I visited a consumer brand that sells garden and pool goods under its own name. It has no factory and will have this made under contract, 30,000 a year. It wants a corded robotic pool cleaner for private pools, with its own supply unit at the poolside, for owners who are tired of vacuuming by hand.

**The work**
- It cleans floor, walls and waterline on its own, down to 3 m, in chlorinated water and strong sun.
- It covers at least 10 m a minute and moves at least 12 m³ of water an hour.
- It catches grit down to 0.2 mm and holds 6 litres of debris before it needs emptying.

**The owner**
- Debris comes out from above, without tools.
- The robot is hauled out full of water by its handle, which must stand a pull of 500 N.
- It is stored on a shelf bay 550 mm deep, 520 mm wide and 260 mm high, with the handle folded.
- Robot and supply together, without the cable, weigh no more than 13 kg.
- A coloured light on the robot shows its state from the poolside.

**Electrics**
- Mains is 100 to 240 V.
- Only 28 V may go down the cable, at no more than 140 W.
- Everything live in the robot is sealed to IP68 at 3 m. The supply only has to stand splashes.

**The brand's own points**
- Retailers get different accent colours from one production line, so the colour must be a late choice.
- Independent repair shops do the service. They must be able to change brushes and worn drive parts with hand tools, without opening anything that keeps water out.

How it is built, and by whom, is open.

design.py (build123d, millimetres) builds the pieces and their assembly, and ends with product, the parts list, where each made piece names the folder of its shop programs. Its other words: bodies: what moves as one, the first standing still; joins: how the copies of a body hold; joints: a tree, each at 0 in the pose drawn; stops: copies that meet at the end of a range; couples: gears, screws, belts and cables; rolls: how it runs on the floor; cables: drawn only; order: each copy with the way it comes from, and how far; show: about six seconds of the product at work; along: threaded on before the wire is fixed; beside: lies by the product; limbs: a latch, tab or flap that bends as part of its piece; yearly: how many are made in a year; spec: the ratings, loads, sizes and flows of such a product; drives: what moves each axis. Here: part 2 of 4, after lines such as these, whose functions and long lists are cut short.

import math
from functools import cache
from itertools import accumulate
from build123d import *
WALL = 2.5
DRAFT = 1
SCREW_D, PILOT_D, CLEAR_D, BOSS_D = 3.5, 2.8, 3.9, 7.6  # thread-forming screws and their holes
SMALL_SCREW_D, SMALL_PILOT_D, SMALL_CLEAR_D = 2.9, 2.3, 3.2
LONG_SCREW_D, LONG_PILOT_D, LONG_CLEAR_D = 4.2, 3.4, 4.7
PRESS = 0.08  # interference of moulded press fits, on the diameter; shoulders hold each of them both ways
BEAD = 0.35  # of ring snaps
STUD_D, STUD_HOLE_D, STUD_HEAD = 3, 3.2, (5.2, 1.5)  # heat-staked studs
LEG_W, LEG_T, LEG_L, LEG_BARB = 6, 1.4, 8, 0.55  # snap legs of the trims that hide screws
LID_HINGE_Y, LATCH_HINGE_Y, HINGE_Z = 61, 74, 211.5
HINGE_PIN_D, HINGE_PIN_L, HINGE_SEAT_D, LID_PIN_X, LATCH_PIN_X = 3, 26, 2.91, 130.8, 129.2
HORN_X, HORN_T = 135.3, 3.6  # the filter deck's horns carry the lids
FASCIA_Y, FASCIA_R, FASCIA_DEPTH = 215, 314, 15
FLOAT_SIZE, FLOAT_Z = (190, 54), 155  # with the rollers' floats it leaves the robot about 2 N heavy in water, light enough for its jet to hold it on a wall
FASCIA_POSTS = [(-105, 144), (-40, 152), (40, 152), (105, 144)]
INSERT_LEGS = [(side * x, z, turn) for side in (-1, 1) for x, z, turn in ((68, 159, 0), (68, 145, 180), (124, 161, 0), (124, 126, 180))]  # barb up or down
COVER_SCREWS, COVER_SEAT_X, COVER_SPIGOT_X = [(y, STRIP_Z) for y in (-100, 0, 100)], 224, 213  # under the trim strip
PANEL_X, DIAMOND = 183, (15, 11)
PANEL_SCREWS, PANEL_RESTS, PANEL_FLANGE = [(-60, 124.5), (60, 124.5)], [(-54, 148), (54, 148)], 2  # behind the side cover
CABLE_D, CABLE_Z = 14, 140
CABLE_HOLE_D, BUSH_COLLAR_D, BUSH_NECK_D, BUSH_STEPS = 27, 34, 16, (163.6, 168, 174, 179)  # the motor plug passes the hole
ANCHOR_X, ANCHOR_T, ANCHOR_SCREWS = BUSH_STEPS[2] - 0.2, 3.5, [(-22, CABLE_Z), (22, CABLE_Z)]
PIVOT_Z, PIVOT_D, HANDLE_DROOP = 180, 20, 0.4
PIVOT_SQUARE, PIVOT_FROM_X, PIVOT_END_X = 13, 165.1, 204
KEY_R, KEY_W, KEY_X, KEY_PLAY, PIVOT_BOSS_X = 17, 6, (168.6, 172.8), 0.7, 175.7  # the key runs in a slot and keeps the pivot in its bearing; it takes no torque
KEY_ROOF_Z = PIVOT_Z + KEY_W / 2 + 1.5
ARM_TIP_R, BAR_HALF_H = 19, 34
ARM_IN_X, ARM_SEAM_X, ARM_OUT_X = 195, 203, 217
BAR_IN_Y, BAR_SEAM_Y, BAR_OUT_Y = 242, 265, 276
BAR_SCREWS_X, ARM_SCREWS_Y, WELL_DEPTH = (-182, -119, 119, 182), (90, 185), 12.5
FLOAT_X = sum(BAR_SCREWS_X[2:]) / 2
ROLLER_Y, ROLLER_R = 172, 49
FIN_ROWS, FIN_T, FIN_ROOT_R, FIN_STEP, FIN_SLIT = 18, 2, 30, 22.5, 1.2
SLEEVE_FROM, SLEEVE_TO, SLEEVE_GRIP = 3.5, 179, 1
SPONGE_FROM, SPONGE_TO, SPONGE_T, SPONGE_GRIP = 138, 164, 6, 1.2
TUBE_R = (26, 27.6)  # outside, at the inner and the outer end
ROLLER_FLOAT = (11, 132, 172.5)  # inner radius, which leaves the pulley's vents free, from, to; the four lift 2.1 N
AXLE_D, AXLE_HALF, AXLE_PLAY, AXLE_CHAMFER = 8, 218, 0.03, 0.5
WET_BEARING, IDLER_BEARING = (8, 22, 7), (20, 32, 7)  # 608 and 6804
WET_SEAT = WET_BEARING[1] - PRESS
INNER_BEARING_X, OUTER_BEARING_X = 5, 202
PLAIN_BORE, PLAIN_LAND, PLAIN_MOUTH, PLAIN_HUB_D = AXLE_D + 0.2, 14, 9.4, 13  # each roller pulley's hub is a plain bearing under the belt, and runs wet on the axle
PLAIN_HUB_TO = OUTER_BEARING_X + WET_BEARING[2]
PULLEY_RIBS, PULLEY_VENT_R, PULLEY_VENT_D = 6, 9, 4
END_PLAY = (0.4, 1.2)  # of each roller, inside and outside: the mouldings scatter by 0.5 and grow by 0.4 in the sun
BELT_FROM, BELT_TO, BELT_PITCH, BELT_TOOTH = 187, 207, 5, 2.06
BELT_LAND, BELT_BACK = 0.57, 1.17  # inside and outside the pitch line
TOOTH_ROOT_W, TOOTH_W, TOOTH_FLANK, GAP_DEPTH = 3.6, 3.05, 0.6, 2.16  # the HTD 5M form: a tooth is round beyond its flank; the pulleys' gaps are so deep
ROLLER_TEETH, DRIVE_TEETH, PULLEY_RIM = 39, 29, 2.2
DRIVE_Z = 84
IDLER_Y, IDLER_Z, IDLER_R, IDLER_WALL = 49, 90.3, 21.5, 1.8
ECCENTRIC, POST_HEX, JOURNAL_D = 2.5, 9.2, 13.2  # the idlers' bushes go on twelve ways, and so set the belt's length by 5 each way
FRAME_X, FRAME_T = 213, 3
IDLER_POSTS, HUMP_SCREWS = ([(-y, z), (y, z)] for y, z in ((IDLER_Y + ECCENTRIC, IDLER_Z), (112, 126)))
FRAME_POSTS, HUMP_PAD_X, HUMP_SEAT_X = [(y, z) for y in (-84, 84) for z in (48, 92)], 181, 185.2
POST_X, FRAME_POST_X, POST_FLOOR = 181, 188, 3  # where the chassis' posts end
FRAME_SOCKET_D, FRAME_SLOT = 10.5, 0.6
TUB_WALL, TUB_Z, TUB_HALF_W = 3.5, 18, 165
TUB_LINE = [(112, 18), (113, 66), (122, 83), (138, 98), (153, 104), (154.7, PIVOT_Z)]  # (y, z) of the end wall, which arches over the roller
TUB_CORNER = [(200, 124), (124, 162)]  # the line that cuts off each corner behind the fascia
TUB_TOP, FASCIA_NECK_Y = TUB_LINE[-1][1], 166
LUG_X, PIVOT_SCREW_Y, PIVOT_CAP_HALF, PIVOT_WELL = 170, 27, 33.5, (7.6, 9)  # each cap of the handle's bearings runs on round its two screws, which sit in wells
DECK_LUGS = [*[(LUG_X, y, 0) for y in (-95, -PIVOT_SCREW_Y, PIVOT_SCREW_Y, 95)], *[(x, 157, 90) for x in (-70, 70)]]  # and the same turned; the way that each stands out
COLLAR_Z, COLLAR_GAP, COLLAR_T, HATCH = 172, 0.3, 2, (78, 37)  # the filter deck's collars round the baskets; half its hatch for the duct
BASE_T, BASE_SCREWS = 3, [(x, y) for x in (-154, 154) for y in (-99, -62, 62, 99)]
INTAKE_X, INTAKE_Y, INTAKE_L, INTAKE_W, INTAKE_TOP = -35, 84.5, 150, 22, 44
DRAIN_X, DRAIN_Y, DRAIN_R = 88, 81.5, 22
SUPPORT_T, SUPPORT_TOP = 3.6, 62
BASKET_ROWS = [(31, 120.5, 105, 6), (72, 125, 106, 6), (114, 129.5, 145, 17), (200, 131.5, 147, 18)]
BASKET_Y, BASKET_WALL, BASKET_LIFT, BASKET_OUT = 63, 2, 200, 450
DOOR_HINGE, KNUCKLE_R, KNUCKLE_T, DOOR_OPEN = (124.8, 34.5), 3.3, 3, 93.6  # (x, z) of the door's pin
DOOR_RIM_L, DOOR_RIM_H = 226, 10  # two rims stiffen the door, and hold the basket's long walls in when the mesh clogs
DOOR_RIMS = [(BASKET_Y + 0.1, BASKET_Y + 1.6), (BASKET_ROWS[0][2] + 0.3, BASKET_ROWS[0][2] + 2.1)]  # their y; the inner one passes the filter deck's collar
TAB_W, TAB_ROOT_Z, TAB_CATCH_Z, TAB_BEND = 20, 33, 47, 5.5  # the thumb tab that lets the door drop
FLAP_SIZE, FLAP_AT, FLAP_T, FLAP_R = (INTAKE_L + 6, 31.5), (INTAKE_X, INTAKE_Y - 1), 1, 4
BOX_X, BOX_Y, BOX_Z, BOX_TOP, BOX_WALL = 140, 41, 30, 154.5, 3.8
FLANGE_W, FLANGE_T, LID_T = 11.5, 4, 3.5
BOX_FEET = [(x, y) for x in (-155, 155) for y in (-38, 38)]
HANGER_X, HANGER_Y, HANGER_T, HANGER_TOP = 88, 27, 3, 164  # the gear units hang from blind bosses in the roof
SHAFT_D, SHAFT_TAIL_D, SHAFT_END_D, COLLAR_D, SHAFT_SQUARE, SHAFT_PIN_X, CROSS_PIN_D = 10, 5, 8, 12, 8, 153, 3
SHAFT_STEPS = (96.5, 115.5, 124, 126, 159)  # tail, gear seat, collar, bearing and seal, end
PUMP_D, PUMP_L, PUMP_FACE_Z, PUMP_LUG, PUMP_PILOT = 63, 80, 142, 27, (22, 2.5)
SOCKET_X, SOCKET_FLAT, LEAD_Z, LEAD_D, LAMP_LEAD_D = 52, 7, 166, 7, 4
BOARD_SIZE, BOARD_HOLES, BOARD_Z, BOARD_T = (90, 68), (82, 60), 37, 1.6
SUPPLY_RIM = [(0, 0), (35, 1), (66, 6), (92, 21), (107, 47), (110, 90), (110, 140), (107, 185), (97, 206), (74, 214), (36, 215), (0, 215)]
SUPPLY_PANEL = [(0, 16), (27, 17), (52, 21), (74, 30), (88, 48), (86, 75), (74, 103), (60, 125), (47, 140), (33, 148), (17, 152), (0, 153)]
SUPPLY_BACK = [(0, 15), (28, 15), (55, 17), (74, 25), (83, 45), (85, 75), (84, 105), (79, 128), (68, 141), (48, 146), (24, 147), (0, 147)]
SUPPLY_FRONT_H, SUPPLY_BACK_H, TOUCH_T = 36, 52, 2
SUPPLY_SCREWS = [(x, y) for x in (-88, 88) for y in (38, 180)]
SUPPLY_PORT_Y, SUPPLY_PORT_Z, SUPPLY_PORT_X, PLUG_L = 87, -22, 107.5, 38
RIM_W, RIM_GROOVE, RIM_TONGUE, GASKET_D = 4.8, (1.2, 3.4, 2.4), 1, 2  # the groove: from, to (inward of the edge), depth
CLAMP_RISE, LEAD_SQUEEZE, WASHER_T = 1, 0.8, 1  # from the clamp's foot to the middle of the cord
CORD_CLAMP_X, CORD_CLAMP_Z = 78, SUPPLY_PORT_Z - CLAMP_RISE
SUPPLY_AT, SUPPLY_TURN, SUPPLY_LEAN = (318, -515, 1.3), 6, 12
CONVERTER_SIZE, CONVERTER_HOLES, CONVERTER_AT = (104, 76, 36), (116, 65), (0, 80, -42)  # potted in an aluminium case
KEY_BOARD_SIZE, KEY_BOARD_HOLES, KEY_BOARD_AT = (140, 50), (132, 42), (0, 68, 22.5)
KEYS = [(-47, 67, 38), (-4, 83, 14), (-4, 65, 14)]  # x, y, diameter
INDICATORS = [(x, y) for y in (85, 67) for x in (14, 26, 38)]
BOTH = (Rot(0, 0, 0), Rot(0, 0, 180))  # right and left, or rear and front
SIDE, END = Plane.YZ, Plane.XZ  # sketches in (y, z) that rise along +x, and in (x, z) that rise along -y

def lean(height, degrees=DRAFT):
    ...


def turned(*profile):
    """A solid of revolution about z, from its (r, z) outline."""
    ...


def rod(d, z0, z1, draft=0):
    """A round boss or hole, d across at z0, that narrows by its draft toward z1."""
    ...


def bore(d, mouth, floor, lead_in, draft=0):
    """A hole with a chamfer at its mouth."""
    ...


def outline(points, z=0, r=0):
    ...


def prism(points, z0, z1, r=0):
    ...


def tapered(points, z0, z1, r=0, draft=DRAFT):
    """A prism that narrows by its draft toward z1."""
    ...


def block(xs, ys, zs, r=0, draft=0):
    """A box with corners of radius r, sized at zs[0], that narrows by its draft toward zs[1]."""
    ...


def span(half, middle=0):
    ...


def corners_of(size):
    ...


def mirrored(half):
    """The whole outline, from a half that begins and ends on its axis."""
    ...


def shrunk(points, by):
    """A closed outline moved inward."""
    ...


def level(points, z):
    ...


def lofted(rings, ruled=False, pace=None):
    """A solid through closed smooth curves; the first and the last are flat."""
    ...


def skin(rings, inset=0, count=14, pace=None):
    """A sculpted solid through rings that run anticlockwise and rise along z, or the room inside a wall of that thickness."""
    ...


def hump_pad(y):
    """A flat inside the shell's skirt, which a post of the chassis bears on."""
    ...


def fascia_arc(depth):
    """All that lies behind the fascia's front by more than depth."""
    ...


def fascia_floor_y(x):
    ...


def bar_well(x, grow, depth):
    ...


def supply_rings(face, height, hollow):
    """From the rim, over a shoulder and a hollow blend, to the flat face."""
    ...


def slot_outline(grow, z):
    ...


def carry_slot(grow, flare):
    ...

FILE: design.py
@cache
def supply_front_body(inset=0, collar=0):
    return skin(supply_rings(SUPPLY_PANEL, SUPPLY_FRONT_H, 0.3), inset) & block(span(150), (-50, 250), (-1 if inset else 0, SUPPLY_FRONT_H - inset - (TOUCH_T if inset else 0))) - carry_slot(inset + collar, 5.5 - collar)


@cache
def supply_back_body(inset=0, collar=0):
    return Rot(0, 180, 0) * (skin(supply_rings(SUPPLY_BACK, SUPPLY_BACK_H, 0.2), inset, pace=mirrored(SUPPLY_RIM)) & block(span(150), (-50, 250), (-1 if inset else 0, SUPPLY_BACK_H - inset)) - carry_slot(inset + collar, 3 - collar))


def inside_rim(inset, z0, z1, draft=0):
    line = mirrored(SUPPLY_RIM)
    return lofted([level(shrunk(line, inset + lean(z, draft)), z) for z in (z0, z1)], True, line)


def rim_bands(start, end, z0, z1):
    """Two rings on the joint between the halves: round the edge, and round the carrying slot."""
    slot = lambda grow: Solid.extrude(Face(slot_outline(grow, z0)), (0, 0, z1 - z0))
    return [inside_rim(start, z0, z1) - inside_rim(end, z0, z1), slot(end) - slot(start)]


def supply_room(body, way, rim):
    """The wall thickens to a rim at the joint."""
    return body(WALL, rim - WALL) & inside_rim(rim, -2 * way, 58 * way, DRAFT)


def touch_prism(inset, z0, z1):
    line = shrunk(mirrored(SUPPLY_PANEL), inset)
    return lofted([level(line, z0), level(line, z1)], True)


def make_supply_front():
    seat = SUPPLY_FRONT_H - TOUCH_T
    with BuildPart() as front:
        add(supply_front_body())
        add(supply_room(supply_front_body, 1, RIM_GROOVE[1]), mode=Mode.SUBTRACT)
        add(rim_bands(RIM_GROOVE[0] + 0.25, RIM_GROOVE[1] - 0.25, -RIM_TONGUE, 0))
        add(touch_prism(1.2, seat, 50), mode=Mode.SUBTRACT)
        for x, y in SUPPLY_SCREWS:
            add(Pos(x, y) * rod(BOSS_D, -4, 40, -0.5) & (supply_front_body(1.2) + Pos(x, y) * rod(12, -4, 1)))
            add(Pos(x, y) * rod(PILOT_D + 0.1, -4, 40, 0.55) & (supply_front_body(WALL + 0.2) + Pos(x, y) * rod(12, -5, 1)), mode=Mode.SUBTRACT)
        with Locations(*[(KEY_BOARD_AT[0] + x, KEY_BOARD_AT[1] + y) for x, y in corners_of(KEY_BOARD_HOLES)]):
            add(rod(6, KEY_BOARD_AT[2] + BOARD_T, seat - 1, -DRAFT))
            add(rod(SMALL_PILOT_D, KEY_BOARD_AT[2], seat - 1.2), mode=Mode.SUBTRACT)
        with Locations(*INDICATORS):  # light passages
            add(rod(3, 20, 40), mode=Mode.SUBTRACT)
    return front.part


def make_touch_panel():
    with BuildPart() as panel:
        add(touch_prism(1.4, SUPPLY_FRONT_H - TOUCH_T + 0.1, SUPPLY_FRONT_H + 0.4))
        for x, y, d in KEYS:  # a shallow dish for each key
            add(Pos(x, y) * turned((0, SUPPLY_FRONT_H - 0.1), (d / 2 - 1, SUPPLY_FRONT_H - 0.1), (d / 2, SUPPLY_FRONT_H + 0.5), (0, SUPPLY_FRONT_H + 0.5)), mode=Mode.SUBTRACT)
        with Locations(*INDICATORS):
            add(rod(2.6, SUPPLY_FRONT_H, 40), mode=Mode.SUBTRACT)
    return panel.part


def port_bay(inset):
    """Flat seats for the socket and the cord gland."""
    r, x = 15 - inset, SUPPLY_PORT_X - inset + lean(SUPPLY_PORT_Z - 2)
    at = lambda y, z: (-120, SUPPLY_PORT_Y + y, SUPPLY_PORT_Z + z)
    top = -SUPPLY_PORT_Z - (-1 if inset else 2)
    wire = Wire([Edge.make_three_point_arc(at(-r, 0), at(0, -r), at(r, 0)), *Wire.make_polygon([at(r, 0), at(r + 0.6, top), at(-r - 0.6, top), at(-r, 0)], close=False).edges()])
    return Solid.extrude(Face(wire), (240, 0, 0)) & block(span(x), (0, 200), (2, -60), draft=DRAFT)


def make_supply_back():
    with BuildPart() as back:
        add(supply_back_body())
        add(port_bay(0))
        floor = lambda z: lean(z, SUPPLY_LEAN) - SUPPLY_AT[2] / math.cos(math.radians(SUPPLY_LEAN))
        for x in span(25):  # two runners that it stands on
            add(SIDE * prism([(floor(0), 0), (floor(62), -62), (18, -62), (40, -50), (40, 0)], x - 2, x + 2) & block(span(1.5, x), span(50), (0, -65), draft=0.6))
        add(supply_room(supply_back_body, -1, RIM_W), mode=Mode.SUBTRACT)
        add(port_bay(WALL), mode=Mode.SUBTRACT)
        add(rim_bands(*RIM_GROOVE[:2], -RIM_GROOVE[2], 0), mode=Mode.SUBTRACT)
        add(SIDE * Pos(SUPPLY_PORT_Y, SUPPLY_PORT_Z) * rod(16.2, -120, 120), mode=Mode.SUBTRACT)
        add(block(span(1, CORD_CLAMP_X), span(6.5, SUPPLY_PORT_Y), (SUPPLY_PORT_Z - (LEAD_D - LEAD_SQUEEZE) / 2, -60), draft=-0.55) & supply_back_body(1.2))  # cradle under the cord's clamp
        for y in span(9, SUPPLY_PORT_Y):
            add(Pos(CORD_CLAMP_X, y) * rod(BOSS_D, CORD_CLAMP_Z, -60, -0.55) & supply_back_body(1.2))
            add(Pos(CORD_CLAMP_X, y) * rod(PILOT_D + 0.1, CORD_CLAMP_Z, 3.5 - SUPPLY_BACK_H, 0.55), mode=Mode.SUBTRACT)
        for x, y in SUPPLY_SCREWS:
            add(Pos(x, y) * rod(11.6, -4, -60, -DRAFT) & supply_back_body(1.2))
            add(Pos(x, y) * rod(7.4, -4 - WALL, -60, -DRAFT), mode=Mode.SUBTRACT)
            add(Pos(x, y) * rod(CLEAR_D, 0, -10), mode=Mode.SUBTRACT)
        with Locations(*[(CONVERTER_AT[0] + x, CONVERTER_AT[1] + y) for x, y in corners_of(CONVERTER_HOLES)]):
            add(rod(6, CONVERTER_AT[2], 1 - SUPPLY_BACK_H, -DRAFT))
            add(rod(SMALL_PILOT_D, CONVERTER_AT[2], 1.2 - SUPPLY_BACK_H), mode=Mode.SUBTRACT)
    return back.part


def supply_gasket(k):
    """A sponge cord, drawn at its full height; it is squeezed by 30% between the tongue and the groove's floor."""
    middle, bottom = sum(RIM_GROOVE[:2]) / 2, -(RIM_GROOVE[2] + RIM_TONGUE + GASKET_D) / 2
    with BuildPart() as gasket:
        add(rim_bands(*span(0.39 * GASKET_D, middle), bottom, bottom + GASKET_D)[k])
    return gasket.part

# ---------------------------------------------------------------- rollers

def tube_r(z):
    return TUBE_R[0] + (TUBE_R[1] - TUBE_R[0]) * (z - SLEEVE_FROM) / (SLEEVE_TO - SLEEVE_FROM)


def make_brush_sleeve():
    slits = [SPONGE_FROM - k * FIN_STEP for k in range(1, 6)]
    with BuildPart() as sleeve:
        add(turned((tube_r(SLEEVE_FROM) - SLEEVE_GRIP, SLEEVE_FROM), (FIN_ROOT_R - 1.2, SLEEVE_FROM), (FIN_ROOT_R + 0.2, SLEEVE_TO), (tube_r(SLEEVE_TO) - SLEEVE_GRIP, SLEEVE_TO)))
        with BuildSketch(END.offset(-FIN_T / 2), mode=Mode.PRIVATE) as fin:
            Polygon((FIN_ROOT_R - 2, SLEEVE_FROM), (ROLLER_R - 0.1, SLEEVE_FROM), (ROLLER_R - 0.1, SLEEVE_TO), (FIN_ROOT_R - 1, SLEEVE_TO), align=None)
            with Locations(*[(ROLLER_R, z) for z in slits]):
                Rectangle(28, FIN_SLIT, mode=Mode.SUBTRACT)
            with Locations((ROLLER_R, (SPONGE_FROM + SPONGE_TO) / 2)):
                Rectangle(2 * (SPONGE_T - SPONGE_GRIP), SPONGE_TO - SPONGE_FROM, mode=Mode.SUBTRACT)
        with PolarLocations(0, FIN_ROWS, start_angle=10):
            add(Solid.extrude(fin.sketch.face(), (0, -FIN_T, 0)))
    return sleeve.part


def make_sponge_ring():
    with BuildPart() as ring:
        with BuildSketch(Plane.XY.offset(SPONGE_FROM)):
            Circle(ROLLER_R)
            Circle(ROLLER_R - SPONGE_T, mode=Mode.SUBTRACT)
        extrude(amount=SPONGE_TO - SPONGE_FROM)
    return ring.part


TUBE_BORE = (TUBE_R[0] - WALL, TUBE_R[1] - WALL)


def mouth(bore, end, inward):
    """The bead in a tube's end, as (r, z)."""
    return [(bore, end), (bore - BEAD, end + inward * 0.8), (bore - BEAD, end + inward * 2.2), (bore, end + inward * 2.5)]


def barb(bore, end, inward):
    """The spigot that snaps behind it; once on the axle, the roller is shut in at both ends."""
    neck, crest = bore - BEAD - 0.05, bore - 0.03
    return [(r, end + inward * z) for r, z in ((neck, 0), (neck, 2.3), (crest, 2.6), (crest, 3.2), (bore - 0.8, 6), (bore - 2.1, 6))]


def make_roller_tube():
    with BuildPart() as tube:
        add(turned(*mouth(TUBE_BORE[0], SLEEVE_FROM + 2, 1)[::-1], (tube_r(SLEEVE_FROM + 2), SLEEVE_FROM + 2), (TUBE_R[1], SLEEVE_TO), *mouth(TUBE_BORE[1], SLEEVE_TO, -1)))
        add(block(span(40), span(4), (SLEEVE_TO + 1, SLEEVE_TO - 6), draft=3), mode=Mode.SUBTRACT)  # notches for the drive cap's keys
    return tube.part


def make_roller_float():
    """It passes the bead in the tube's outer end and wedges in the narrowing bore; the drive cap shuts it in."""
    (inside, z0, z1), outside = ROLLER_FLOAT, TUBE_BORE[1] - BEAD
    with BuildPart() as foam:
        add(turned((inside, z0), (outside, z0), (outside, z1), (inside, z1)))
    return foam.part


def make_bearing_cap():
    outside, wide = WET_SEAT, WET_BEARING[2]
    floor = INNER_BEARING_X + wide
    with BuildPart() as cap:
        add(turned((outside / 2, INNER_BEARING_X), (outside / 2 + 0.5, SLEEVE_FROM), (TUBE_R[0] - 0.4, SLEEVE_FROM), (TUBE_R[0] - 0.4, SLEEVE_FROM + 2),
                   *barb(TUBE_BORE[0], SLEEVE_FROM + 2, 1), (TUBE_BORE[0] - 2.3, SLEEVE_FROM + 2.2), (outside / 2 + 2.4, SLEEVE_FROM + 2.2),
                   (outside / 2 + 2.2, floor + 2), (8.5, floor + 2), (8.5, floor), (outside / 2, floor)))
        with PolarLocations(17.3, 4):  # the roller floods and drains through these
            add(rod(5, 0, 8), mode=Mode.SUBTRACT)
    return cap.part


def star(grow, z0, z1, draft=0):
    points = lambda g: [((r + g) * math.cos(k * math.pi / 6), (r + g) * math.sin(k * math.pi / 6)) for k in range(12) for r in [(16, 12)[k % 2]]]
    return Solid.make_loft([outline(points(grow), z0), outline(points(grow - draft), z1)], True)


FLANGE_R, FLANGE_WIDE = 32.6, 2.6
CAP_FACE, STAR_TIP = BELT_FROM - 0.7, SLEEVE_TO - 3
PLAIN_MIDDLE = (CAP_FACE + PLAIN_HUB_TO) / 2


def make_drive_cap():
    back = CAP_FACE - FLANGE_WIDE
    with BuildPart() as cap:
        add(turned((0, CAP_FACE), (FLANGE_R - 1, CAP_FACE), (FLANGE_R, CAP_FACE - 0.6), (FLANGE_R, back), (TUBE_R[1] - 1, back), (TUBE_R[1] - 1.1, SLEEVE_TO),
                   *barb(TUBE_BORE[1], SLEEVE_TO, -1), (TUBE_BORE[1] - 2.4, back), (0, back)))
        for end in BOTH:  # keys
            add(end * block((TUBE_BORE[1] - 1.2, TUBE_R[1] - 1.1), span(3.7), (SLEEVE_TO, SLEEVE_TO - 5), draft=2))
        add(star(2.6, back, STAR_TIP, 0.2))
        add(star(-PRESS / 2, CAP_FACE, STAR_TIP, 0.2), mode=Mode.SUBTRACT)
    return cap.part


def pitch_r(teeth):
    return teeth * BELT_PITCH / (2 * math.pi)


def rim_r(teeth):
    """The inside of a pulley's toothed rim."""
    return pitch_r(teeth) - BELT_LAND - GAP_DEPTH - PULLEY_RIM


def pulley_outline(teeth, z, inset=0):
    """Gaps for the belt's teeth; the first lies on +x."""
    top, edges = pitch_r(teeth) - BELT_LAND - inset, []
    root, mouth, waist = top - GAP_DEPTH, TOOTH_ROOT_W / 2 + 0.75 * inset, TOOTH_W / 2 + inset
    at = lambda r, along, k: Vector(r, 0, z).rotate(Axis.Z, 360 * k / teeth + math.degrees(along / (r + inset)))
    for k in range(teeth):
        a, b = at(top - TOOTH_FLANK, -waist, k), at(top - TOOTH_FLANK, waist, k)
        edges += [Edge.make_line(at(top, -mouth, k), a), Edge.make_three_point_arc(a, at(root, 0, k), b), Edge.make_line(b, at(top, mouth, k))]
        edges.append(Edge.make_three_point_arc(at(top, mouth, k), at(top, 0, k + 0.5), at(top, -mouth, k + 1)))
    return Wire(edges)


def toothed_rim(teeth, z0, z1):
    """Largest at z0, for its draft."""
    return Solid.make_loft([pulley_outline(teeth, z0), pulley_outline(teeth, z1, lean(z1 - z0, 0.6))], True)


def make_roller_pulley():
    flange, inside, web, hub = BELT_TO + 0.7, rim_r(ROLLER_TEETH), CAP_FACE + WALL, PLAIN_HUB_D / 2
    with BuildPart() as pulley:
        add(toothed_rim(ROLLER_TEETH, flange, CAP_FACE))
        add(turned((0, flange), (FLANGE_R - 1, flange), (FLANGE_R, flange + 0.6), (FLANGE_R, flange + FLANGE_WIDE), (0, flange + FLANGE_WIDE)))
        add(star(0, CAP_FACE, STAR_TIP, 0.2))
        add(turned((hub, web), (inside - 0.4, web), (inside, 211), (0, 211), (0, PLAIN_HUB_TO), (hub - 0.4, PLAIN_HUB_TO)), mode=Mode.SUBTRACT)
        add(star(-2.8, STAR_TIP, CAP_FACE, 0.2), mode=Mode.SUBTRACT)
        add(turned((0, CAP_FACE), (PLAIN_MOUTH / 2, CAP_FACE), *[(PLAIN_BORE / 2, z) for z in span(PLAIN_LAND / 2, PLAIN_MIDDLE)],
                   (PLAIN_MOUTH / 2, PLAIN_HUB_TO), (0, PLAIN_HUB_TO)), mode=Mode.SUBTRACT)
        with PolarLocations(0, PULLEY_RIBS, start_angle=30):
            add(block((hub - 1, inside + 0.5), span(0.9), (web, flange), draft=0.5))
        with PolarLocations(PULLEY_VENT_R, PULLEY_RIBS):  # the roller floods and drains through these
            add(rod(PULLEY_VENT_D, web, CAP_FACE, 3), mode=Mode.SUBTRACT)
    return pulley.part


def make_axle():
    with BuildPart() as axle:
        Cylinder((AXLE_D - AXLE_PLAY) / 2, 2 * AXLE_HALF)  # bright bar, h9
        chamfer(edges().filter_by(GeomType.CIRCLE), AXLE_CHAMFER)
    return axle.part


def wall_y(z):
    """The outside of the chassis' end wall, below its arch."""
    return TUB_LINE[0][0] - 0.4 + (TUB_LINE[1][0] - TUB_LINE[0][0] + 0.4) * z / TUB_LINE[1][1]

def make_centre_support():
    """The rear one. Its foot slides up into a slot in the chassis, and the base plate shuts it in."""
    foot = lambda a, b: [(wall_y(TUB_Z) + a, TUB_Z), (wall_y(TUB_Z) + b, TUB_Z), (wall_y(SUPPORT_TOP) + b, SUPPORT_TOP), (wall_y(SUPPORT_TOP) + a, SUPPORT_TOP)]
    inside, boss = -TUB_WALL - 2.1, INNER_BEARING_X - END_PLAY[0]
    with BuildPart() as support:
        with BuildSketch(SIDE.offset(-SUPPORT_T / 2)):
            Polygon(*foot(inside, 2.1)[:2], (ROLLER_Y, ROLLER_R - 12), (ROLLER_Y + 11, ROLLER_R + 4), (156, 98), *[(y + 0.4, z - 0.4) for y, z in TUB_LINE[4:0:-1]],
                    (wall_y(SUPPORT_TOP) + 0.3, SUPPORT_TOP), foot(inside, 0)[3], align=None)
            with Locations((ROLLER_Y, ROLLER_R)):
                Circle(12)
        extrude(amount=SUPPORT_T)
        for a, b in ((inside, -TUB_WALL - 0.1), (0.1, 2.1)):
            add([SIDE * tapered(foot(a, b), 0, x) for x in span(4.8)])
        add(SIDE * Pos(ROLLER_Y, ROLLER_R) * turned((0, -boss), (6, -boss), (6.2, 0), (6, boss), (0, boss)))
        add([SIDE * Pos(ROLLER_Y, ROLLER_R) * bore(AXLE_D + 0.05, x, 0, 0.5) for x in span(boss)], mode=Mode.SUBTRACT)
    return support.part


# ---------------------------------------------------------------- belt drive

@cache
def belt_run():
    """The pitch line in (y, z) as arcs and straights, anticlockwise from the rear roller: (length, centre or start, radius, angle)."""
    idler = -(IDLER_R + BELT_BACK)
    wheels = [((ROLLER_Y, ROLLER_R), pitch_r(ROLLER_TEETH)), ((IDLER_Y, IDLER_Z), idler), ((0, DRIVE_Z), pitch_r(DRIVE_TEETH)),
              ((-IDLER_Y, IDLER_Z), idler), ((-ROLLER_Y, ROLLER_R), pitch_r(ROLLER_TEETH))]
    headings = [math.atan2(b[1] - a[1], b[0] - a[0]) - math.asin((rb - ra) / math.dist(a, b)) for (a, ra), (b, rb) in zip(wheels, wheels[1:] + wheels[:1])]
    touch = lambda wheel, h: (wheel[0][0] + wheel[1] * math.sin(h), wheel[0][1] - wheel[1] * math.cos(h))
    run = []
    for k, wheel in enumerate(wheels):
        turn = (math.copysign(1, wheel[1]) * (headings[k] - headings[k - 1])) % math.tau
        start, end = touch(wheel, headings[k]), touch(wheels[(k + 1) % 5], headings[k])
        run += [(turn * abs(wheel[1]), wheel[0], wheel[1], headings[k - 1]), (math.dist(start, end), start, 0, headings[k])]
    return run


BELT_LENGTH = sum(part[0] for part in belt_run())
BELT_TEETH = round(BELT_LENGTH / BELT_PITCH)


def belt_point(s, out):
    """The point s along the pitch line, and so far outside it."""
    s %= BELT_LENGTH
    for length, (y, z), r, heading in belt_run():
        if s <= length + 1e-9:
            h = heading + (s / r if r else 0)
            ahead = 0 if r else s
            return Vector(y + ahead * math.cos(h) + (r + out) * math.sin(h), z + ahead * math.sin(h) - (r + out) * math.cos(h))
        s -= length


def pulley_turn(k):
    """How far the pulley on part k of the belt's run is turned, so that a gap meets the tooth in the middle of the arc."""
    length, centre, _, _ = belt_run()[k]
    step = BELT_LENGTH / BELT_TEETH
    tooth = belt_point(round((sum(part[0] for part in belt_run()[:k]) + length / 2) / step) * step, 0)
    return math.degrees(math.atan2(tooth.Y - centre[1], tooth.X - centre[0]))


def belt_line(out):
    ends = [0, *accumulate(part[0] for part in belt_run())]
    return Wire([Edge.make_three_point_arc(*(belt_point(s, out) for s in (a, (a + b) / 2, b))) if part[2] else Edge.make_line(belt_point(a, out), belt_point(b, out))
                 for a, b, part in zip(ends, ends[1:], belt_run())])


def make_track_belt():
    """Bought: aramid cords on its pitch line, which bear flexing in water."""
    root, waist, flank = TOOTH_ROOT_W / 2, TOOTH_W / 2, BELT_LAND + TOOTH_FLANK
    def tooth(middle):
        a, b, tip, c, d = (belt_point(middle + s, -out) for s, out in ((root, 0.4), (waist, flank), (0, BELT_LAND + BELT_TOOTH), (-waist, flank), (-root, 0.4)))
        return Face(Wire([Edge.make_three_point_arc(b, tip, c), *Wire.make_polygon([c, d, a, b], close=False).edges()]))
    with BuildPart() as belt:
        with BuildSketch(Plane.XY.offset(BELT_FROM)):
            add(Face(belt_line(BELT_BACK), [belt_line(-BELT_LAND)]))
            add([tooth(k * BELT_LENGTH / BELT_TEETH) for k in range(BELT_TEETH)])
        extrude(amount=BELT_TO - BELT_FROM)
    return belt.part


HUB_FROM = SHAFT_PIN_X - 4


def make_drive_pulley():
    outside, wide = WET_SEAT, WET_BEARING[2]
    back, inside, end = CAP_FACE - FLANGE_WIDE, rim_r(DRIVE_TEETH), OUTER_BEARING_X + wide
    with BuildPart() as pulley:
        add(toothed_rim(DRIVE_TEETH, CAP_FACE, BELT_TO + 0.7))
        add(turned((0, HUB_FROM), (7.4, HUB_FROM), (8, HUB_FROM + 0.8), (8.6, back), (pitch_r(DRIVE_TEETH) + 2, back), (pitch_r(DRIVE_TEETH) + 2, CAP_FACE - 0.6),
                   (pitch_r(DRIVE_TEETH) + 1, CAP_FACE), (outside / 2 + 2.3, CAP_FACE), (outside / 2 + 2, end), (0, end)))
        add(turned((outside / 2 + 2.3, CAP_FACE), (inside - 0.3, CAP_FACE), (inside, end), (outside / 2 + 2, end)), mode=Mode.SUBTRACT)
        add(turned((0, 211), (outside / 2, 211), (outside / 2, OUTER_BEARING_X), (9.7, OUTER_BEARING_X), (9.4, CAP_FACE), (5.8, CAP_FACE), (5.4, SHAFT_STEPS[-1] + 3), (0, SHAFT_STEPS[-1] + 3)), mode=Mode.SUBTRACT)
        add(bore(SHAFT_END_D + 0.3, HUB_FROM, SHAFT_STEPS[-1] + 0.5, 0.6, 0.55), mode=Mode.SUBTRACT)
        add(block(span(12), span(1.75), (HUB_FROM - 1, SHAFT_PIN_X + 2), draft=1), mode=Mode.SUBTRACT)  # notch for the cross pin
    return pulley.part


IDLER_SEAT, IDLER_FACE = span(IDLER_BEARING[2] / 2, (BELT_FROM + BELT_TO) / 2)


def make_idler():
    """A web joins its rim to the hub, in which the bearing snaps behind a bead."""
    seat, rim = (IDLER_BEARING[1] - PRESS) / 2, IDLER_R - IDLER_WALL
    hub, web_from, web_to = seat + IDLER_WALL, IDLER_FACE - 0.5, IDLER_FACE + 2
    with BuildPart() as idler:
        add(turned((IDLER_R, BELT_TO + 0.5), (rim, BELT_TO + 0.5), (rim - 0.2, web_to), (seat + 0.3, web_to), (seat - BEAD, IDLER_FACE + 0.8), (seat - BEAD, IDLER_FACE + 0.3),
                   (seat + 0.07, IDLER_FACE), (seat, IDLER_SEAT), (seat - 1.4, IDLER_SEAT), (seat - 1.5, IDLER_SEAT - 2), (hub - 0.1, IDLER_SEAT - 2), (hub, web_from), (rim - 0.2, web_from),
                   (rim, BELT_FROM - 2), (IDLER_R - 0.9, BELT_FROM - 2), (IDLER_R - 0.2, BELT_FROM - 0.5)))
    return idler.part


def hexagon(flats, z0, z1, draft=0):
    corners = [(flats / math.sqrt(3) * math.cos(k * math.pi / 3), flats / math.sqrt(3) * math.sin(k * math.pi / 3)) for k in range(6)]
    return tapered(corners, z0, z1, draft=draft) if draft else prism(corners, z0, z1)


def make_eccentric_bush():
    """It carries an idler. A spanner turns it until the belt is taut; then its twelve-point socket goes over the chassis' post, and a screw holds it there."""
    seat, foot, outer = (IDLER_BEARING[0] + PRESS) / 2, POST_X - 4, FRAME_X + FRAME_T
    with BuildPart() as bush:
        with Locations((-ECCENTRIC, 0)):
            add(turned((0, IDLER_FACE), (seat - 0.4, IDLER_FACE), (seat, IDLER_FACE - 0.6), (seat, IDLER_SEAT), (seat + 1.2, IDLER_SEAT), (seat + 1.2, IDLER_SEAT - 1.6), (0, IDLER_SEAT - 1.6)))
        add(Pos(-ECCENTRIC, 0) * rod(2 * seat - 3.4, IDLER_FACE, IDLER_SEAT, DRAFT) & block((-12, -ECCENTRIC), span(12), (IDLER_FACE, IDLER_SEAT), draft=DRAFT), mode=Mode.SUBTRACT)  # cored
        add([rod(14.6, IDLER_SEAT - 1.6, foot, 0.55), rod(JOURNAL_D, IDLER_SEAT, outer, 0.55), hexagon(11, outer, outer + 4, DRAFT)])
        add([Rot(0, 0, turn) * hexagon(POST_HEX + 0.1, POST_X, foot, -0.55) for turn in (0, 30)], mode=Mode.SUBTRACT)
        add([bore(POST_HEX, foot, POST_X, 1.2), rod(CLEAR_D, POST_X, 190), rod(7.2, POST_X + POST_FLOOR, 230, -0.55)], mode=Mode.SUBTRACT)
    return bush.part


def make_side_frame():
    """It carries the axles' ends, the idler bushes' journals, the drive pulley's outer bearing and the side cover."""
    outer, shoulder = FRAME_X + FRAME_T, PLAIN_HUB_TO + END_PLAY[1]
    line = mirrored([(0, 37), (ROLLER_Y + 10, 37), (ROLLER_Y + 10, 60), (FRAME_POSTS[-1][0] + 12, IDLER_Z + 13), (0, IDLER_Z + 13)])
    line = [(y, z) for y, z in line if y]
    on = lambda *spots: Locations(*[SIDE.location * Pos(y, z) for y, z in spots])
    with BuildPart() as frame:
        add(SIDE * tapered(line, FRAME_X, outer + 2.5, 8))
        add(SIDE * prism(shrunk(line, 3), outer, 225, 5), mode=Mode.SUBTRACT)
        with on(*[(y, ROLLER_R) for y in span(ROLLER_Y)]):
            add(rod(12.4, FRAME_X, shoulder, 2))
            add(rod(13, outer, AXLE_HALF + 2.5, 2))
            add(bore(AXLE_D + 0.08, shoulder, AXLE_HALF + 0.5, 0.8), mode=Mode.SUBTRACT)
        with on((0, DRIVE_Z)):
            add(turned((0, FRAME_X), (6.3, FRAME_X), (6.1, shoulder), (3.98, shoulder), (3.98, OUTER_BEARING_X + 0.5), (3, OUTER_BEARING_X - 1), (0, OUTER_BEARING_X - 1)))
            add(rod(4.6, outer + 1, OUTER_BEARING_X + 1.5, 2), mode=Mode.SUBTRACT)
        with on(*IDLER_POSTS):
            add(rod(18.8, FRAME_X, IDLER_FACE + 0.4, DRAFT))
            add(bore(JOURNAL_D + 0.05, IDLER_FACE + 0.4, outer, 0.8, 0.55), mode=Mode.SUBTRACT)
        with on(*FRAME_POSTS):
            add(rod(15.6, FRAME_X, FRAME_POST_X - 2, DRAFT))
            add(rod(9.5, FRAME_POST_X + POST_FLOOR, outer, -0.7), mode=Mode.SUBTRACT)
        with on(*FRAME_POSTS[:2]):  # this pair locates it
            add([rod(LONG_CLEAR_D, 180, 200), bore(FRAME_SOCKET_D, FRAME_POST_X - 2, FRAME_POST_X, 0.5)], mode=Mode.SUBTRACT)
        with on(*FRAME_POSTS[2:]):  # this pair is slotted, for the mouldings' scatter
            for d, zs, draft in ((LONG_CLEAR_D, (180, 200), 0), (FRAME_SOCKET_D, (FRAME_POST_X, FRAME_POST_X - 2), -8)):
                add(block(span(d / 2 + FRAME_SLOT), span(d / 2), zs, d / 2 - 0.05, draft), mode=Mode.SUBTRACT)
        with on(*COVER_SCREWS):
            add(rod(BOSS_D + 0.4, outer, COVER_SEAT_X, DRAFT))
            add(rod(PILOT_D + 0.1, COVER_SEAT_X, FRAME_X, 0.55), mode=Mode.SUBTRACT)
    return frame.part


# ---------------------------------------------------------------- chassis

def tub_x(z):
    return TUB_HALF_W + lean(z - TUB_Z)


def tub_solid(inset, z0, top):
    line = [(y, z) for y, z in shrunk([(-100, 0), (TUB_LINE[0][0] - 0.4, 0), *TUB_LINE[1:], (TUB_LINE[-1][0] + 0.8, 212), (-100, 212)], inset)[1:-1]]
    along = SIDE * prism([*line, *[(-y, z) for y, z in line[::-1]]], -200, 200)
    across = END * prism([(inset - tub_x(z0), z0), (tub_x(z0) - inset, z0), (tub_x(top) - inset, top), (inset - tub_x(top), top)], -200, 200)
    plan = lambda z: outline(mirrored([(0, -200), *[(x - inset + lean(z - TUB_Z), s * (y - inset / 2 + lean(z - TUB_Z))) for s in (-1, 1) for x, y in TUB_CORNER[::s]], (0, 200)]), z)
    return along & across & Solid.make_loft([plan(z0), plan(top)], True)


def sector(r, a0, a1, z0, z1):
    at = lambda a: Vector(r, 0, z0).rotate(Axis.Z, a)
    wire = Wire([Edge.make_line((0, 0, z0), at(a0)), Edge.make_three_point_arc(at(a0), at((a0 + a1) / 2), at(a1)), Edge.make_line(at(a1), (0, 0, z0))])
    return Solid.extrude(Face(wire), (0, 0, z1 - z0))


LUG_PLACES = [end * Pos(x, y, TUB_TOP) * Rot(0, 0, turn) for end in BOTH for x, y, turn in DECK_LUGS]


def lug(z0, z1):
    """It stands out from the wall toward +x, round its screw."""
    r = BOSS_D / 2
    wire = Wire([Edge.make_three_point_arc((0, -r, z0), (r, 0, z0), (0, r, z0)), *Wire.make_polygon([(0, r, z0), (-4, r + 0.15, z0), (-4, -r - 0.15, z0), (0, -r, z0)], close=False).edges()])
    return Solid.extrude(Face(wire), (0, 0, z1 - z0))


def key_room(z):
    """The slot that the pivot's key swings in, from the joint between chassis and deck to z."""
    return block((KEY_X[0] - KEY_PLAY, KEY_X[1] + KEY_PLAY), span(KEY_R + 1.2), (PIVOT_Z, z), draft=0.6)


def make_chassis():
    ledge, low = TUB_Z + TUB_WALL, PIVOT_Z - KEY_R - 1
    on = lambda *spots: Locations(*[end * SIDE.location * Pos(y, z) for end in BOTH for y, z in spots])
    with BuildPart() as tub:
        add(tub_solid(0, TUB_Z, TUB_TOP))
        with Locations(*LUG_PLACES):
            add(lug(0, -15) & END * prism([(-5, 0), (5, 0), (5, -13.5), (-5, -14.5)], -9, 9))
            add(rod(PILOT_D, 0, -11.5), mode=Mode.SUBTRACT)
        with Locations(*BOTH):  # the lower half of the handle's bearing, with a drain
            add(SIDE * Pos(0, PIVOT_Z) * rod(2 * (KEY_R + 1 + WALL), TUB_HALF_W + 1, PIVOT_BOSS_X, 0.8) & block((160, 180), span(30), (150, PIVOT_Z)))
            add(SIDE * Pos(0, PIVOT_Z) * rod(2 * KEY_R + 2, 160, 180) & key_room(low), mode=Mode.SUBTRACT)
            add([SIDE * Pos(0, PIVOT_Z) * rod(PIVOT_D + 0.2, 160, 180), SIDE * Pos(0, low + 2) * rod(3, KEY_X[1], 180)], mode=Mode.SUBTRACT)
        add(tub_solid(TUB_WALL, ledge, 205), mode=Mode.SUBTRACT)
        with Locations(*BOTH):
            add(block(span(143), (58, 102), (10, 25), 6), mode=Mode.SUBTRACT)  # window under the basket
            add(block(span(SUPPORT_T / 2 + 0.1), (100, 120), (10, SUPPORT_TOP + 0.3)), mode=Mode.SUBTRACT)  # slot for the centre support
            add(block(span(5.2), (100, wall_y(ledge) - TUB_WALL), (10, ledge + 0.01)), mode=Mode.SUBTRACT)
            add(block(span(143), (55, 57.4), (ledge, ledge + 8), draft=DRAFT))
        for spots, z in ((BASE_SCREWS, TUB_Z + 13), (BOX_FEET, BOX_Z - LID_T)):
            with Locations(*spots):
                add(rod(BOSS_D, ledge, z, DRAFT))
                add(rod(PILOT_D, 10, 40), mode=Mode.SUBTRACT)
        # flanks: posts for the idlers, side frames, panels and shell; all are screwed from outside
        for spots, post, pilot, end in ((IDLER_POSTS, hexagon(POST_HEX, POST_X, TUB_HALF_W, -0.55), PILOT_D, POST_X),
                                        (FRAME_POSTS, rod(10.2, FRAME_POST_X, TUB_HALF_W - 1, -0.55), LONG_PILOT_D, FRAME_POST_X),
                                        (PANEL_SCREWS, rod(BOSS_D, PANEL_X, TUB_HALF_W, -0.8), PILOT_D, PANEL_X)):
            with on(*spots):
                add(post)
                add(rod(pilot + 0.15, end, tub_x(spots[-1][1]), 0.55), mode=Mode.SUBTRACT)
        for y, z in HUMP_SCREWS:
            post = SIDE * Pos(y, z) * (rod(8.6, TUB_HALF_W, 190, 0.8) - rod(PILOT_D + 0.15, 190, tub_x(z), 0.55)) - hump_pad(y)
            add([end * post for end in BOTH])
        with on((0, DRIVE_Z)):
            add(rod(17.6, 160, 170, -DRAFT), mode=Mode.SUBTRACT)
        with Locations(*[SIDE.location * Pos(y, z) for y, z in ANCHOR_SCREWS]):
            add(rod(BOSS_D + 0.4, TUB_HALF_W, ANCHOR_X, DRAFT))
            add(rod(PILOT_D + 0.1, ANCHOR_X, 160, 0.55), mode=Mode.SUBTRACT)
        add(SIDE * Pos(0, CABLE_Z) * rod(BUSH_COLLAR_D + 1.6, TUB_HALF_W, BUSH_STEPS[1]))
        add(SIDE * Pos(0, CABLE_Z) * bore(CABLE_HOLE_D, BUSH_STEPS[1], 160, 0.5, 0.55), mode=Mode.SUBTRACT)
        with Locations(*[nose * END.location * Pos(x, z) for nose in BOTH for x, z in FASCIA_POSTS]):
            add(rod(BOSS_D + 0.4, 152.5, FASCIA_NECK_Y, 0.8))
            add(rod(PILOT_D + 0.1, FASCIA_NECK_Y, TUB_LINE[-1][0] - 0.3, 0.55), mode=Mode.SUBTRACT)
    return tub.part


def make_base_plate():
    low = TUB_Z - BASE_T
    with BuildPart() as base:
        add(block(span(TUB_HALF_W), span(TUB_LINE[0][0] + 3), (low, TUB_Z), 5))
        with Locations(*BOTH):
            add(block(span(INTAKE_L / 2 + WALL + 0.4, INTAKE_X), span(INTAKE_W / 2 + WALL + 0.2, INTAKE_Y), (TUB_Z, INTAKE_TOP), 5, 0.8))
            add(block(span(INTAKE_L / 2 + 0.5, INTAKE_X), span(INTAKE_W / 2 + 0.4, INTAKE_Y), (low - 1, INTAKE_TOP + 1), 3, 0.8), mode=Mode.SUBTRACT)
            add(block(span(1.1, 116), (66, 100), (TUB_Z, BASKET_ROWS[0][0] - WALL), draft=DRAFT))  # carries the basket's other end
            add(block(span(135), (58.3, 60.3), (TUB_Z, TUB_Z + 3)))  # locates in the chassis' window
        with Locations(*[end * Pos(DRAIN_X, DRAIN_Y) for end in BOTH]):
            add(rod(5, 10, 20), mode=Mode.SUBTRACT)
            for k in range(4):
                add(sector(DRAIN_R, 90 * k + 8, 90 * k + 82, 10, 22) - rod(15, 9, 23), mode=Mode.SUBTRACT)
        with Locations(*BASE_SCREWS):
            add(rod(CLEAR_D, 10, 20), mode=Mode.SUBTRACT)
        with Locations(*BOX_FEET):
            add(rod(6, 10, 20), mode=Mode.SUBTRACT)
        add(rod(10, TUB_Z, TUB_Z - 0.6), mode=Mode.SUBTRACT)  # clears the chassis' gate
    return base.part


def make_drain_flap():
    """An umbrella under the base plate: suction shuts it, the water's weight opens it."""
    with BuildPart() as flap:
        add(turned((0, -1.8), (DRAIN_R, -1.4), (DRAIN_R + 4, -0.9), (DRAIN_R + 4, 0), (2.4, 0), (2.4, BASE_T), (3.1, BASE_T), (1.2, BASE_T + 3), (0, BASE_T + 3)))
    return flap.part


def float_notches():
    """Room in the end float's back for the chassis' two lugs"""
    return [END * block(span(BOSS_D / 2 + 2, x), (TUB_TOP - 16, TUB_TOP + 6), (y + BOSS_D / 2 + 1, 150), 2, -3) for x, y, turn in DECK_LUGS if turn]


def make_end_float():
    with BuildPart() as foam:
        add(END * block(span(FLOAT_SIZE[0] / 2), span(FLOAT_SIZE[1] / 2, FLOAT_Z), (TUB_LINE[-1][0] + 0.3, 205), 6, 1.5) & fascia_arc(FASCIA_DEPTH + WALL + 0.3))
        with Locations(*[END.location * Pos(x, z) for x, z in FASCIA_POSTS[1:3]]):
            add(rod(12.6, 150, 210, -0.55), mode=Mode.SUBTRACT)
        for x in span(abs(INSERT_LEGS[0][0])):  # room for the insert's inner legs and their sockets
            add(END * block(span(LEG_W / 2 + 3.5, x), span(11, FASCIA_POSTS[1][1]), (fascia_floor_y(x) - LEG_L - 4, 205), 2, -1.5), mode=Mode.SUBTRACT)
        add(float_notches(), mode=Mode.SUBTRACT)
    return foam.part


def make_handle_float():
    with BuildPart() as foam:
        add(END * block((92 - FLOAT_X, 188 - FLOAT_X), span(BAR_HALF_H - 7.5), (-BAR_IN_Y - WALL - 0.1, WALL + 0.1 - BAR_OUT_Y), 4, DRAFT))
        add([Pos(-FLOAT_X, 0) * bar_well(x, 2.3, 40) for x in BAR_SCREWS_X[2:]], mode=Mode.SUBTRACT)
    return foam.part


def make_handle_pivot():
    r, shoulder = PIVOT_D / 2, ARM_IN_X + 1.4
    with BuildPart() as pivot:
        add(turned((0, PIVOT_FROM_X), (r - 0.6, PIVOT_FROM_X), (r - 0.08, PIVOT_FROM_X + 0.5), (r, KEY_X[1]), (r - 0.25, shoulder - 0.5), (r - 0.8, shoulder), (0, shoulder)))
        add(block((-KEY_R, 0), span(KEY_W / 2), KEY_X[::-1], 1, DRAFT))
        add(block(span(PIVOT_SQUARE / 2 - 0.1), span(PIVOT_SQUARE / 2 - 0.1), (shoulder, PIVOT_END_X), 1.6))  # drives the arm
        add(turned((0, 150), (7.4, 150), (6.7, shoulder - WALL), (3.8, shoulder - WALL), (3.7, PIVOT_END_X - 4), (CLEAR_D / 2, PIVOT_END_X - 4), (CLEAR_D / 2, 210), (0, 210)), mode=Mode.SUBTRACT)
    return pivot.part


def make_anchor_plate():
    """It clamps the collar of the cable's bush against the chassis, and takes the pull when the robot is hauled in."""
    with BuildPart() as plate:
        add(block(span(ANCHOR_SCREWS[1][0] + 6), span(15, CABLE_Z), (ANCHOR_X, ANCHOR_X + ANCHOR_T), 8, DRAFT))
        add(block(span(BUSH_NECK_D / 2 + 0.3), (CABLE_Z - 30, CABLE_Z + BUSH_NECK_D / 2 + 0.3), (ANCHOR_X, 180), BUSH_NECK_D / 2, -DRAFT), mode=Mode.SUBTRACT)
        with Locations(*ANCHOR_SCREWS):
            add(rod(CLEAR_D, 170, 180), mode=Mode.SUBTRACT)
    return plate.part


def basket_line(grow, z):
    return basket_solid(-grow, z).faces().sort_by(Axis.Z)[0].outer_wire()


def hatch(grow, z0, z1):
    return block(span(HATCH[0] + grow), span(HATCH[1] + grow), (z0, z1), 8 + grow, -DRAFT)


def make_filter_deck():
    """It shuts the tub, so that the pump draws through the intakes and the baskets alone. It caps the handle's bearings, and its horns carry the lids and stop their tails."""
    top, wall, cap_r = TUB_TOP + WALL, tub_x(TUB_TOP) - TUB_WALL, PIVOT_D / 2 + 0.1 + WALL
    horn = [(28, top - 1), (32, 208.8), (41, 208.8), (42, 196), (47, 190), (63, 190), (LID_HINGE_Y - 3, HINGE_Z - 1), (LID_HINGE_Y + 2.9, HINGE_Z + 1), (66, 206), (76, 190), (77, top - 1)]
    horn = SIDE * (tapered(horn, HORN_X, HORN_X + HORN_T) + Pos(LID_HINGE_Y, HINGE_Z) * (rod(6.6, HORN_X, HORN_X + HORN_T, DRAFT))) - SIDE * Pos(LID_HINGE_Y, HINGE_Z) * rod(HINGE_PIN_D + 0.2, 130, 145)
    horn &= block((HORN_X, HORN_X + HORN_T), (20, 90), (top - 1, 220), draft=0.55)
    with BuildPart() as plate:
        extrude(tub_solid(0, TUB_TOP - 3, TUB_TOP).faces().sort_by(Axis.Z)[-1], WALL, dir=(0, 0, 1))
        with Locations(*LUG_PLACES):
            add(lug(0, WALL))
        add(tub_solid(TUB_WALL + 0.15, TUB_TOP - 3, TUB_TOP) - tub_solid(TUB_WALL + 2.15, TUB_TOP - 4, top) - block(span(140), span(200), (170, 190)))  # pilot
        add(hatch(2, TUB_TOP - 6, TUB_TOP))
        with Locations(*BOTH):
            add(basket_solid(-COLLAR_GAP - COLLAR_T, COLLAR_Z, TUB_TOP))
            add([horn, horn.mirror(END)])
            cap = SIDE * Pos(0, PIVOT_Z) * rod(2 * cap_r, wall - 1, 180) + block((wall - 1, 180), span(PIVOT_CAP_HALF), (TUB_TOP, KEY_ROOF_Z + WALL), draft=DRAFT)
            add(cap & block((150, PIVOT_BOSS_X), span(50), (TUB_TOP, 200), draft=DRAFT))
            for y in span(PIVOT_SCREW_Y):
                add(block(span(PIVOT_WELL[0] / 2, LUG_X), span(PIVOT_WELL[1] / 2, y), (top, 200), 3, -DRAFT), mode=Mode.SUBTRACT)
            add(SIDE * prism([(-42, top - 1), (42, top - 1), (8, PIVOT_Z + cap_r + 1), (-8, PIVOT_Z + cap_r + 1)], 150, 170) & block((wall - 2.9, wall), span(50), (TUB_TOP, 200), draft=0.55))  # web
            add([SIDE * Pos(0, PIVOT_Z) * rod(PIVOT_D + 0.2, wall, 180) & block((wall, 180), span(20), (TUB_TOP, 200), draft=0.55), key_room(KEY_ROOF_Z)], mode=Mode.SUBTRACT)
            for y in span(HANGER_Y):  # posts, which suction brings down on the motor box
                add(Pos(HANGER_X, y) * (rod(8, TUB_TOP, HANGER_TOP + 0.3, DRAFT) - rod(4.4, HANGER_TOP, TUB_TOP, DRAFT)))
                add(block(span(0.9, HANGER_X), (y * 1.12, math.copysign(BASKET_Y - 1, y)), (TUB_TOP, COLLAR_Z + 1), draft=0.55))
            add(Solid.make_loft([basket_line(COLLAR_GAP + more, z) for more, z in ((0, COLLAR_Z - 1), (0, top - 1.2), (1.4, top + 0.2))], True), mode=Mode.SUBTRACT)
        add(hatch(0, TUB_TOP - 6, top), mode=Mode.SUBTRACT)
        add(block((-HATCH[0] - 9.5, 0), span(LAMP_LEAD_D / 2 + 0.1), (TUB_TOP - 6, top), LAMP_LEAD_D / 2 - 0.2, -DRAFT), mode=Mode.SUBTRACT)  # for the lamp's lead
        with Locations(*LUG_PLACES):
            add(rod(CLEAR_D, -1, 5), mode=Mode.SUBTRACT)
    return plate.part


# ---------------------------------------------------------------- filter baskets (the rear one)

@cache
def basket_solid(inset, z0=0, z1=250):
    wires = []
    for k, (z, x, y, corner) in enumerate(BASKET_ROWS):
        slope = 0.45 * inset if k in (1, 2) else 0
        near = BASKET_Y + lean(BASKET_ROWS[-1][0] - z, 0.6) + inset
        x, y, corner = x - inset, y - inset, corner - 0.6 * inset
        z += slope + (0, 0, 0, 1)[k] * bool(inset) - (k == 0) * bool(inset)
        wires.append(outline([(-x, near), (x, near), (x, y - corner), (x - corner, y), (corner - x, y), (-x, y - corner)], z))
    return Solid.make_loft(wires, True) & block(span(200), (0, 200), (z0, z1))


MESH_Z, GRAB_Y, GRAB_Z, GRAB_H = (50, COLLAR_Z + 4), 100, 192, 18
DOOR_AXIS = END.location * Pos(*DOOR_HINGE, -INTAKE_Y)


def off_end(*points):
    """Points (distance outward, z) from the basket's end wall on -x, as (x, z)."""
    (z0, x0, *_), (z1, x1, *_) = BASKET_ROWS[:2]
    return [(-x0 - (x1 - x0) * (z - z0) / (z1 - z0) - out, z) for out, z in points]


def make_basket_frame():
    top, r = COLLAR_Z - 2, KNUCKLE_R  # the windows end under the filter deck
    with BuildPart() as frame:
        add(basket_solid(0))
        for y in span((HINGE_PIN_L - KNUCKLE_T) / 2):  # knuckles, whose square shoulders stop the door
            knuckle = rod(2 * r, *span(KNUCKLE_T / 2, y)) + prism([(0, 0), (r, 0), (r, r), (-5, r + 0.1), (-5, -r - 0.1), (0, -r)], *span(KNUCKLE_T / 2, y))
            add(DOOR_AXIS * (knuckle - rod(HINGE_SEAT_D, -20, 20)))
        add(basket_solid(BASKET_WALL), mode=Mode.SUBTRACT)
        for zs in ((55, 90), (95, 130), (135, top)):  # windows toward the pump
            for x in range(-100, 101, 40):
                add(block(span(17.5, x), (55, 70), zs), mode=Mode.SUBTRACT)
        for zs in ((78, 109), (120, top)):
            for x in range(-86, 87, 43):
                add(block(span(19, x), (95, 150), zs), mode=Mode.SUBTRACT)
        for end in (1, -1):
            for ys, zs in (((71, 96), (76, 112)), ((71, 96), (117, top)), ((101, 123), (117, top))):
                add(block((end * 120, end * 140), ys, zs), mode=Mode.SUBTRACT)
        add(END * prism(off_end((-0.5, TAB_CATCH_Z - 5), (0.2, TAB_CATCH_Z - 5), (1.2, TAB_CATCH_Z - 1), (1.2, TAB_CATCH_Z), (-0.5, TAB_CATCH_Z)), *span(4.5, -INTAKE_Y)))  # barb for the door
        add(SIDE * Pos(GRAB_Y, GRAB_Z) * rod(SMALL_CLEAR_D, -140, 140), mode=Mode.SUBTRACT)
    return frame.part


def make_filter_mesh():
    with BuildPart() as mesh:
        add(basket_solid(BASKET_WALL, *MESH_Z))
        add(basket_solid(BASKET_WALL + 0.3), mode=Mode.SUBTRACT)
    return mesh.part


FLAP_STUDS, BUTTON_D = [(INTAKE_X + x, INTAKE_Y - 11.5) for x in (-60, -20, 20, 60)], 4.7

def make_basket_door():
    """The basket's whole bottom. A thumb on the flared tab lets it drop, and a hose rinses the basket through the mesh."""
    top, length, far, _ = BASKET_ROWS[0]
    with BuildPart() as door:
        add(block((-length - 2.2, DOOR_HINGE[0] + KNUCKLE_R + 0.7), (DOOR_RIMS[0][0], DOOR_RIMS[1][1]), (top - WALL, top), 3))
        add([block(span(DOOR_RIM_L / 2), ys, (top, top + DOOR_RIM_H), draft=0.8) for ys in DOOR_RIMS])
        add(block(span(10), (far, far + 5), (top - WALL, top + DOOR_RIM_H), draft=-DRAFT), mode=Mode.SUBTRACT)  # passes the centre support's foot
        add(block(span(INTAKE_L / 2 + 5.8, INTAKE_X), span(16.3, INTAKE_Y), (top, INTAKE_TOP + WALL), 6, DRAFT))
        add(block(span(INTAKE_L / 2 + 3.4, INTAKE_X), span(14.1, INTAKE_Y), (top - WALL, INTAKE_TOP), 4, DRAFT), mode=Mode.SUBTRACT)
        add(block(span(INTAKE_L / 2 - 1, INTAKE_X), (INTAKE_Y - 7.5, INTAKE_Y + 11), (40, 50), 3), mode=Mode.SUBTRACT)
        for y in span(HINGE_PIN_L / 2 - 1.5 * KNUCKLE_T - 0.3):
            zs = span(KNUCKLE_T / 2, y)
            add(DOOR_AXIS * (rod(2 * KNUCKLE_R, *zs) + prism(mirrored([(0, -4), (KNUCKLE_R + 0.1, -4), (KNUCKLE_R, 0), (0, 0)]), *zs) - rod(HINGE_PIN_D + 0.2, -20, 20)))
        tab = off_end((0.4, top - WALL), (0.4, TAB_CATCH_Z + 5), (4.2, TAB_CATCH_Z + 14), (5.9, TAB_CATCH_Z + 13), (2.4, TAB_CATCH_Z + 4.5), (2.4, top - WALL))
        add(END * prism(tab, *span(TAB_W / 2, -INTAKE_Y)))
        add(block((-130, -length), span(5, INTAKE_Y), (TAB_CATCH_Z - 7, TAB_CATCH_Z + 0.1)), mode=Mode.SUBTRACT)
        with Locations(*[(x, y, INTAKE_TOP + WALL) for x, y in FLAP_STUDS]):  # the flap is buttoned over these
            add(turned((0, 0), (STUD_D / 2, 0), (STUD_D / 2, FLAP_T), (BUTTON_D / 2, FLAP_T), (BUTTON_D / 2, FLAP_T + 0.6), (1.2, FLAP_T + 2.2), (0, FLAP_T + 2.2)))
    return door.part


def make_inlet_flap():
    with BuildPart() as flap:
        with BuildSketch(Plane.XY.offset(INTAKE_TOP + WALL)):
            with Locations(FLAP_AT):
                RectangleRounded(*FLAP_SIZE, FLAP_R)
            with Locations(*FLAP_STUDS):
                Circle(STUD_HOLE_D / 2, mode=Mode.SUBTRACT)
        extrude(amount=FLAP_T)
    return flap.part


GRAB_HALF = BASKET_ROWS[-1][1] - BASKET_WALL - 0.35
GRAB_VENT_D, GRAB_VENTS = 4, [(x, GRAB_Y, GRAB_Z + GRAB_H) for x in span(60)]  # let the air out from under the plate as the robot sinks


def make_basket_handle():
    """A bar across a plate that shuts the basket's top."""
    low, grip = GRAB_Z - 3.5, GRAB_HALF - 50
    with BuildPart() as bar:
        add(block(span(GRAB_HALF), span(8, GRAB_Y), (low, GRAB_Z + 7), 2, DRAFT))
        add(block(span(grip), span(7, GRAB_Y), (GRAB_Z + 7, GRAB_Z + GRAB_H), 3, DRAFT))
        fillet(faces().sort_by(Axis.Z)[-1].edges(), 2.5)
        add(Solid.extrude(basket_solid(BASKET_WALL + 0.1, low - 0.5).faces().sort_by(Axis.Z)[0], (0, 0, BASKET_WALL)))
        add(block(span(GRAB_HALF - 13), span(5.8, GRAB_Y), (low - 0.5, GRAB_Z + 4.8), 2, DRAFT), mode=Mode.SUBTRACT)
        add(block(span(grip - 2), span(5, GRAB_Y), (GRAB_Z + 4.8, GRAB_Z + GRAB_H - 2), 2, DRAFT), mode=Mode.SUBTRACT)
        with Locations(*GRAB_VENTS):
            add(rod(GRAB_VENT_D, 0, -3, -DRAFT), mode=Mode.SUBTRACT)
        for end in (1, -1):
            add(SIDE * Pos(GRAB_Y, GRAB_Z) * rod(SMALL_PILOT_D, end * (GRAB_HALF - 11.5), end * 140), mode=Mode.SUBTRACT)
            for y in span(4.6, GRAB_Y):
                add(block((end * (GRAB_HALF - 14), end * (GRAB_HALF - 2)), span(1.3, y), (low - 0.5, GRAB_Z + 4.8), draft=DRAFT), mode=Mode.SUBTRACT)
            add(block((end * (GRAB_HALF - 11), end * (GRAB_HALF - 2)), span(2, GRAB_Y), (GRAB_Z + 7.1, GRAB_Z + 3), draft=DRAFT), mode=Mode.SUBTRACT)
    return bar.part


# ---------------------------------------------------------------- sealed motor unit

ROOF_Z = BOX_TOP - BOX_WALL
PUMP_LUGS, HANGERS = corners_of((2 * PUMP_LUG, 2 * PUMP_LUG)), corners_of((2 * HANGER_X, 2 * HANGER_Y))[::-1]
GROOVE = (1.5, 5.3, 2.3)  # the O-ring's groove: from, to (outward of the room), depth


@cache
def box_room(grow=0):
    return block(span(BOX_X - BOX_WALL + grow), span(BOX_Y - BOX_WALL + grow), (BOX_Z, ROOF_Z + grow), 4.5 + grow, DRAFT)


def box_line(out, z0, z1):
    return block(span(BOX_X - BOX_WALL + out), span(BOX_Y - BOX_WALL + out), (z0, z1), 4.5 + out)
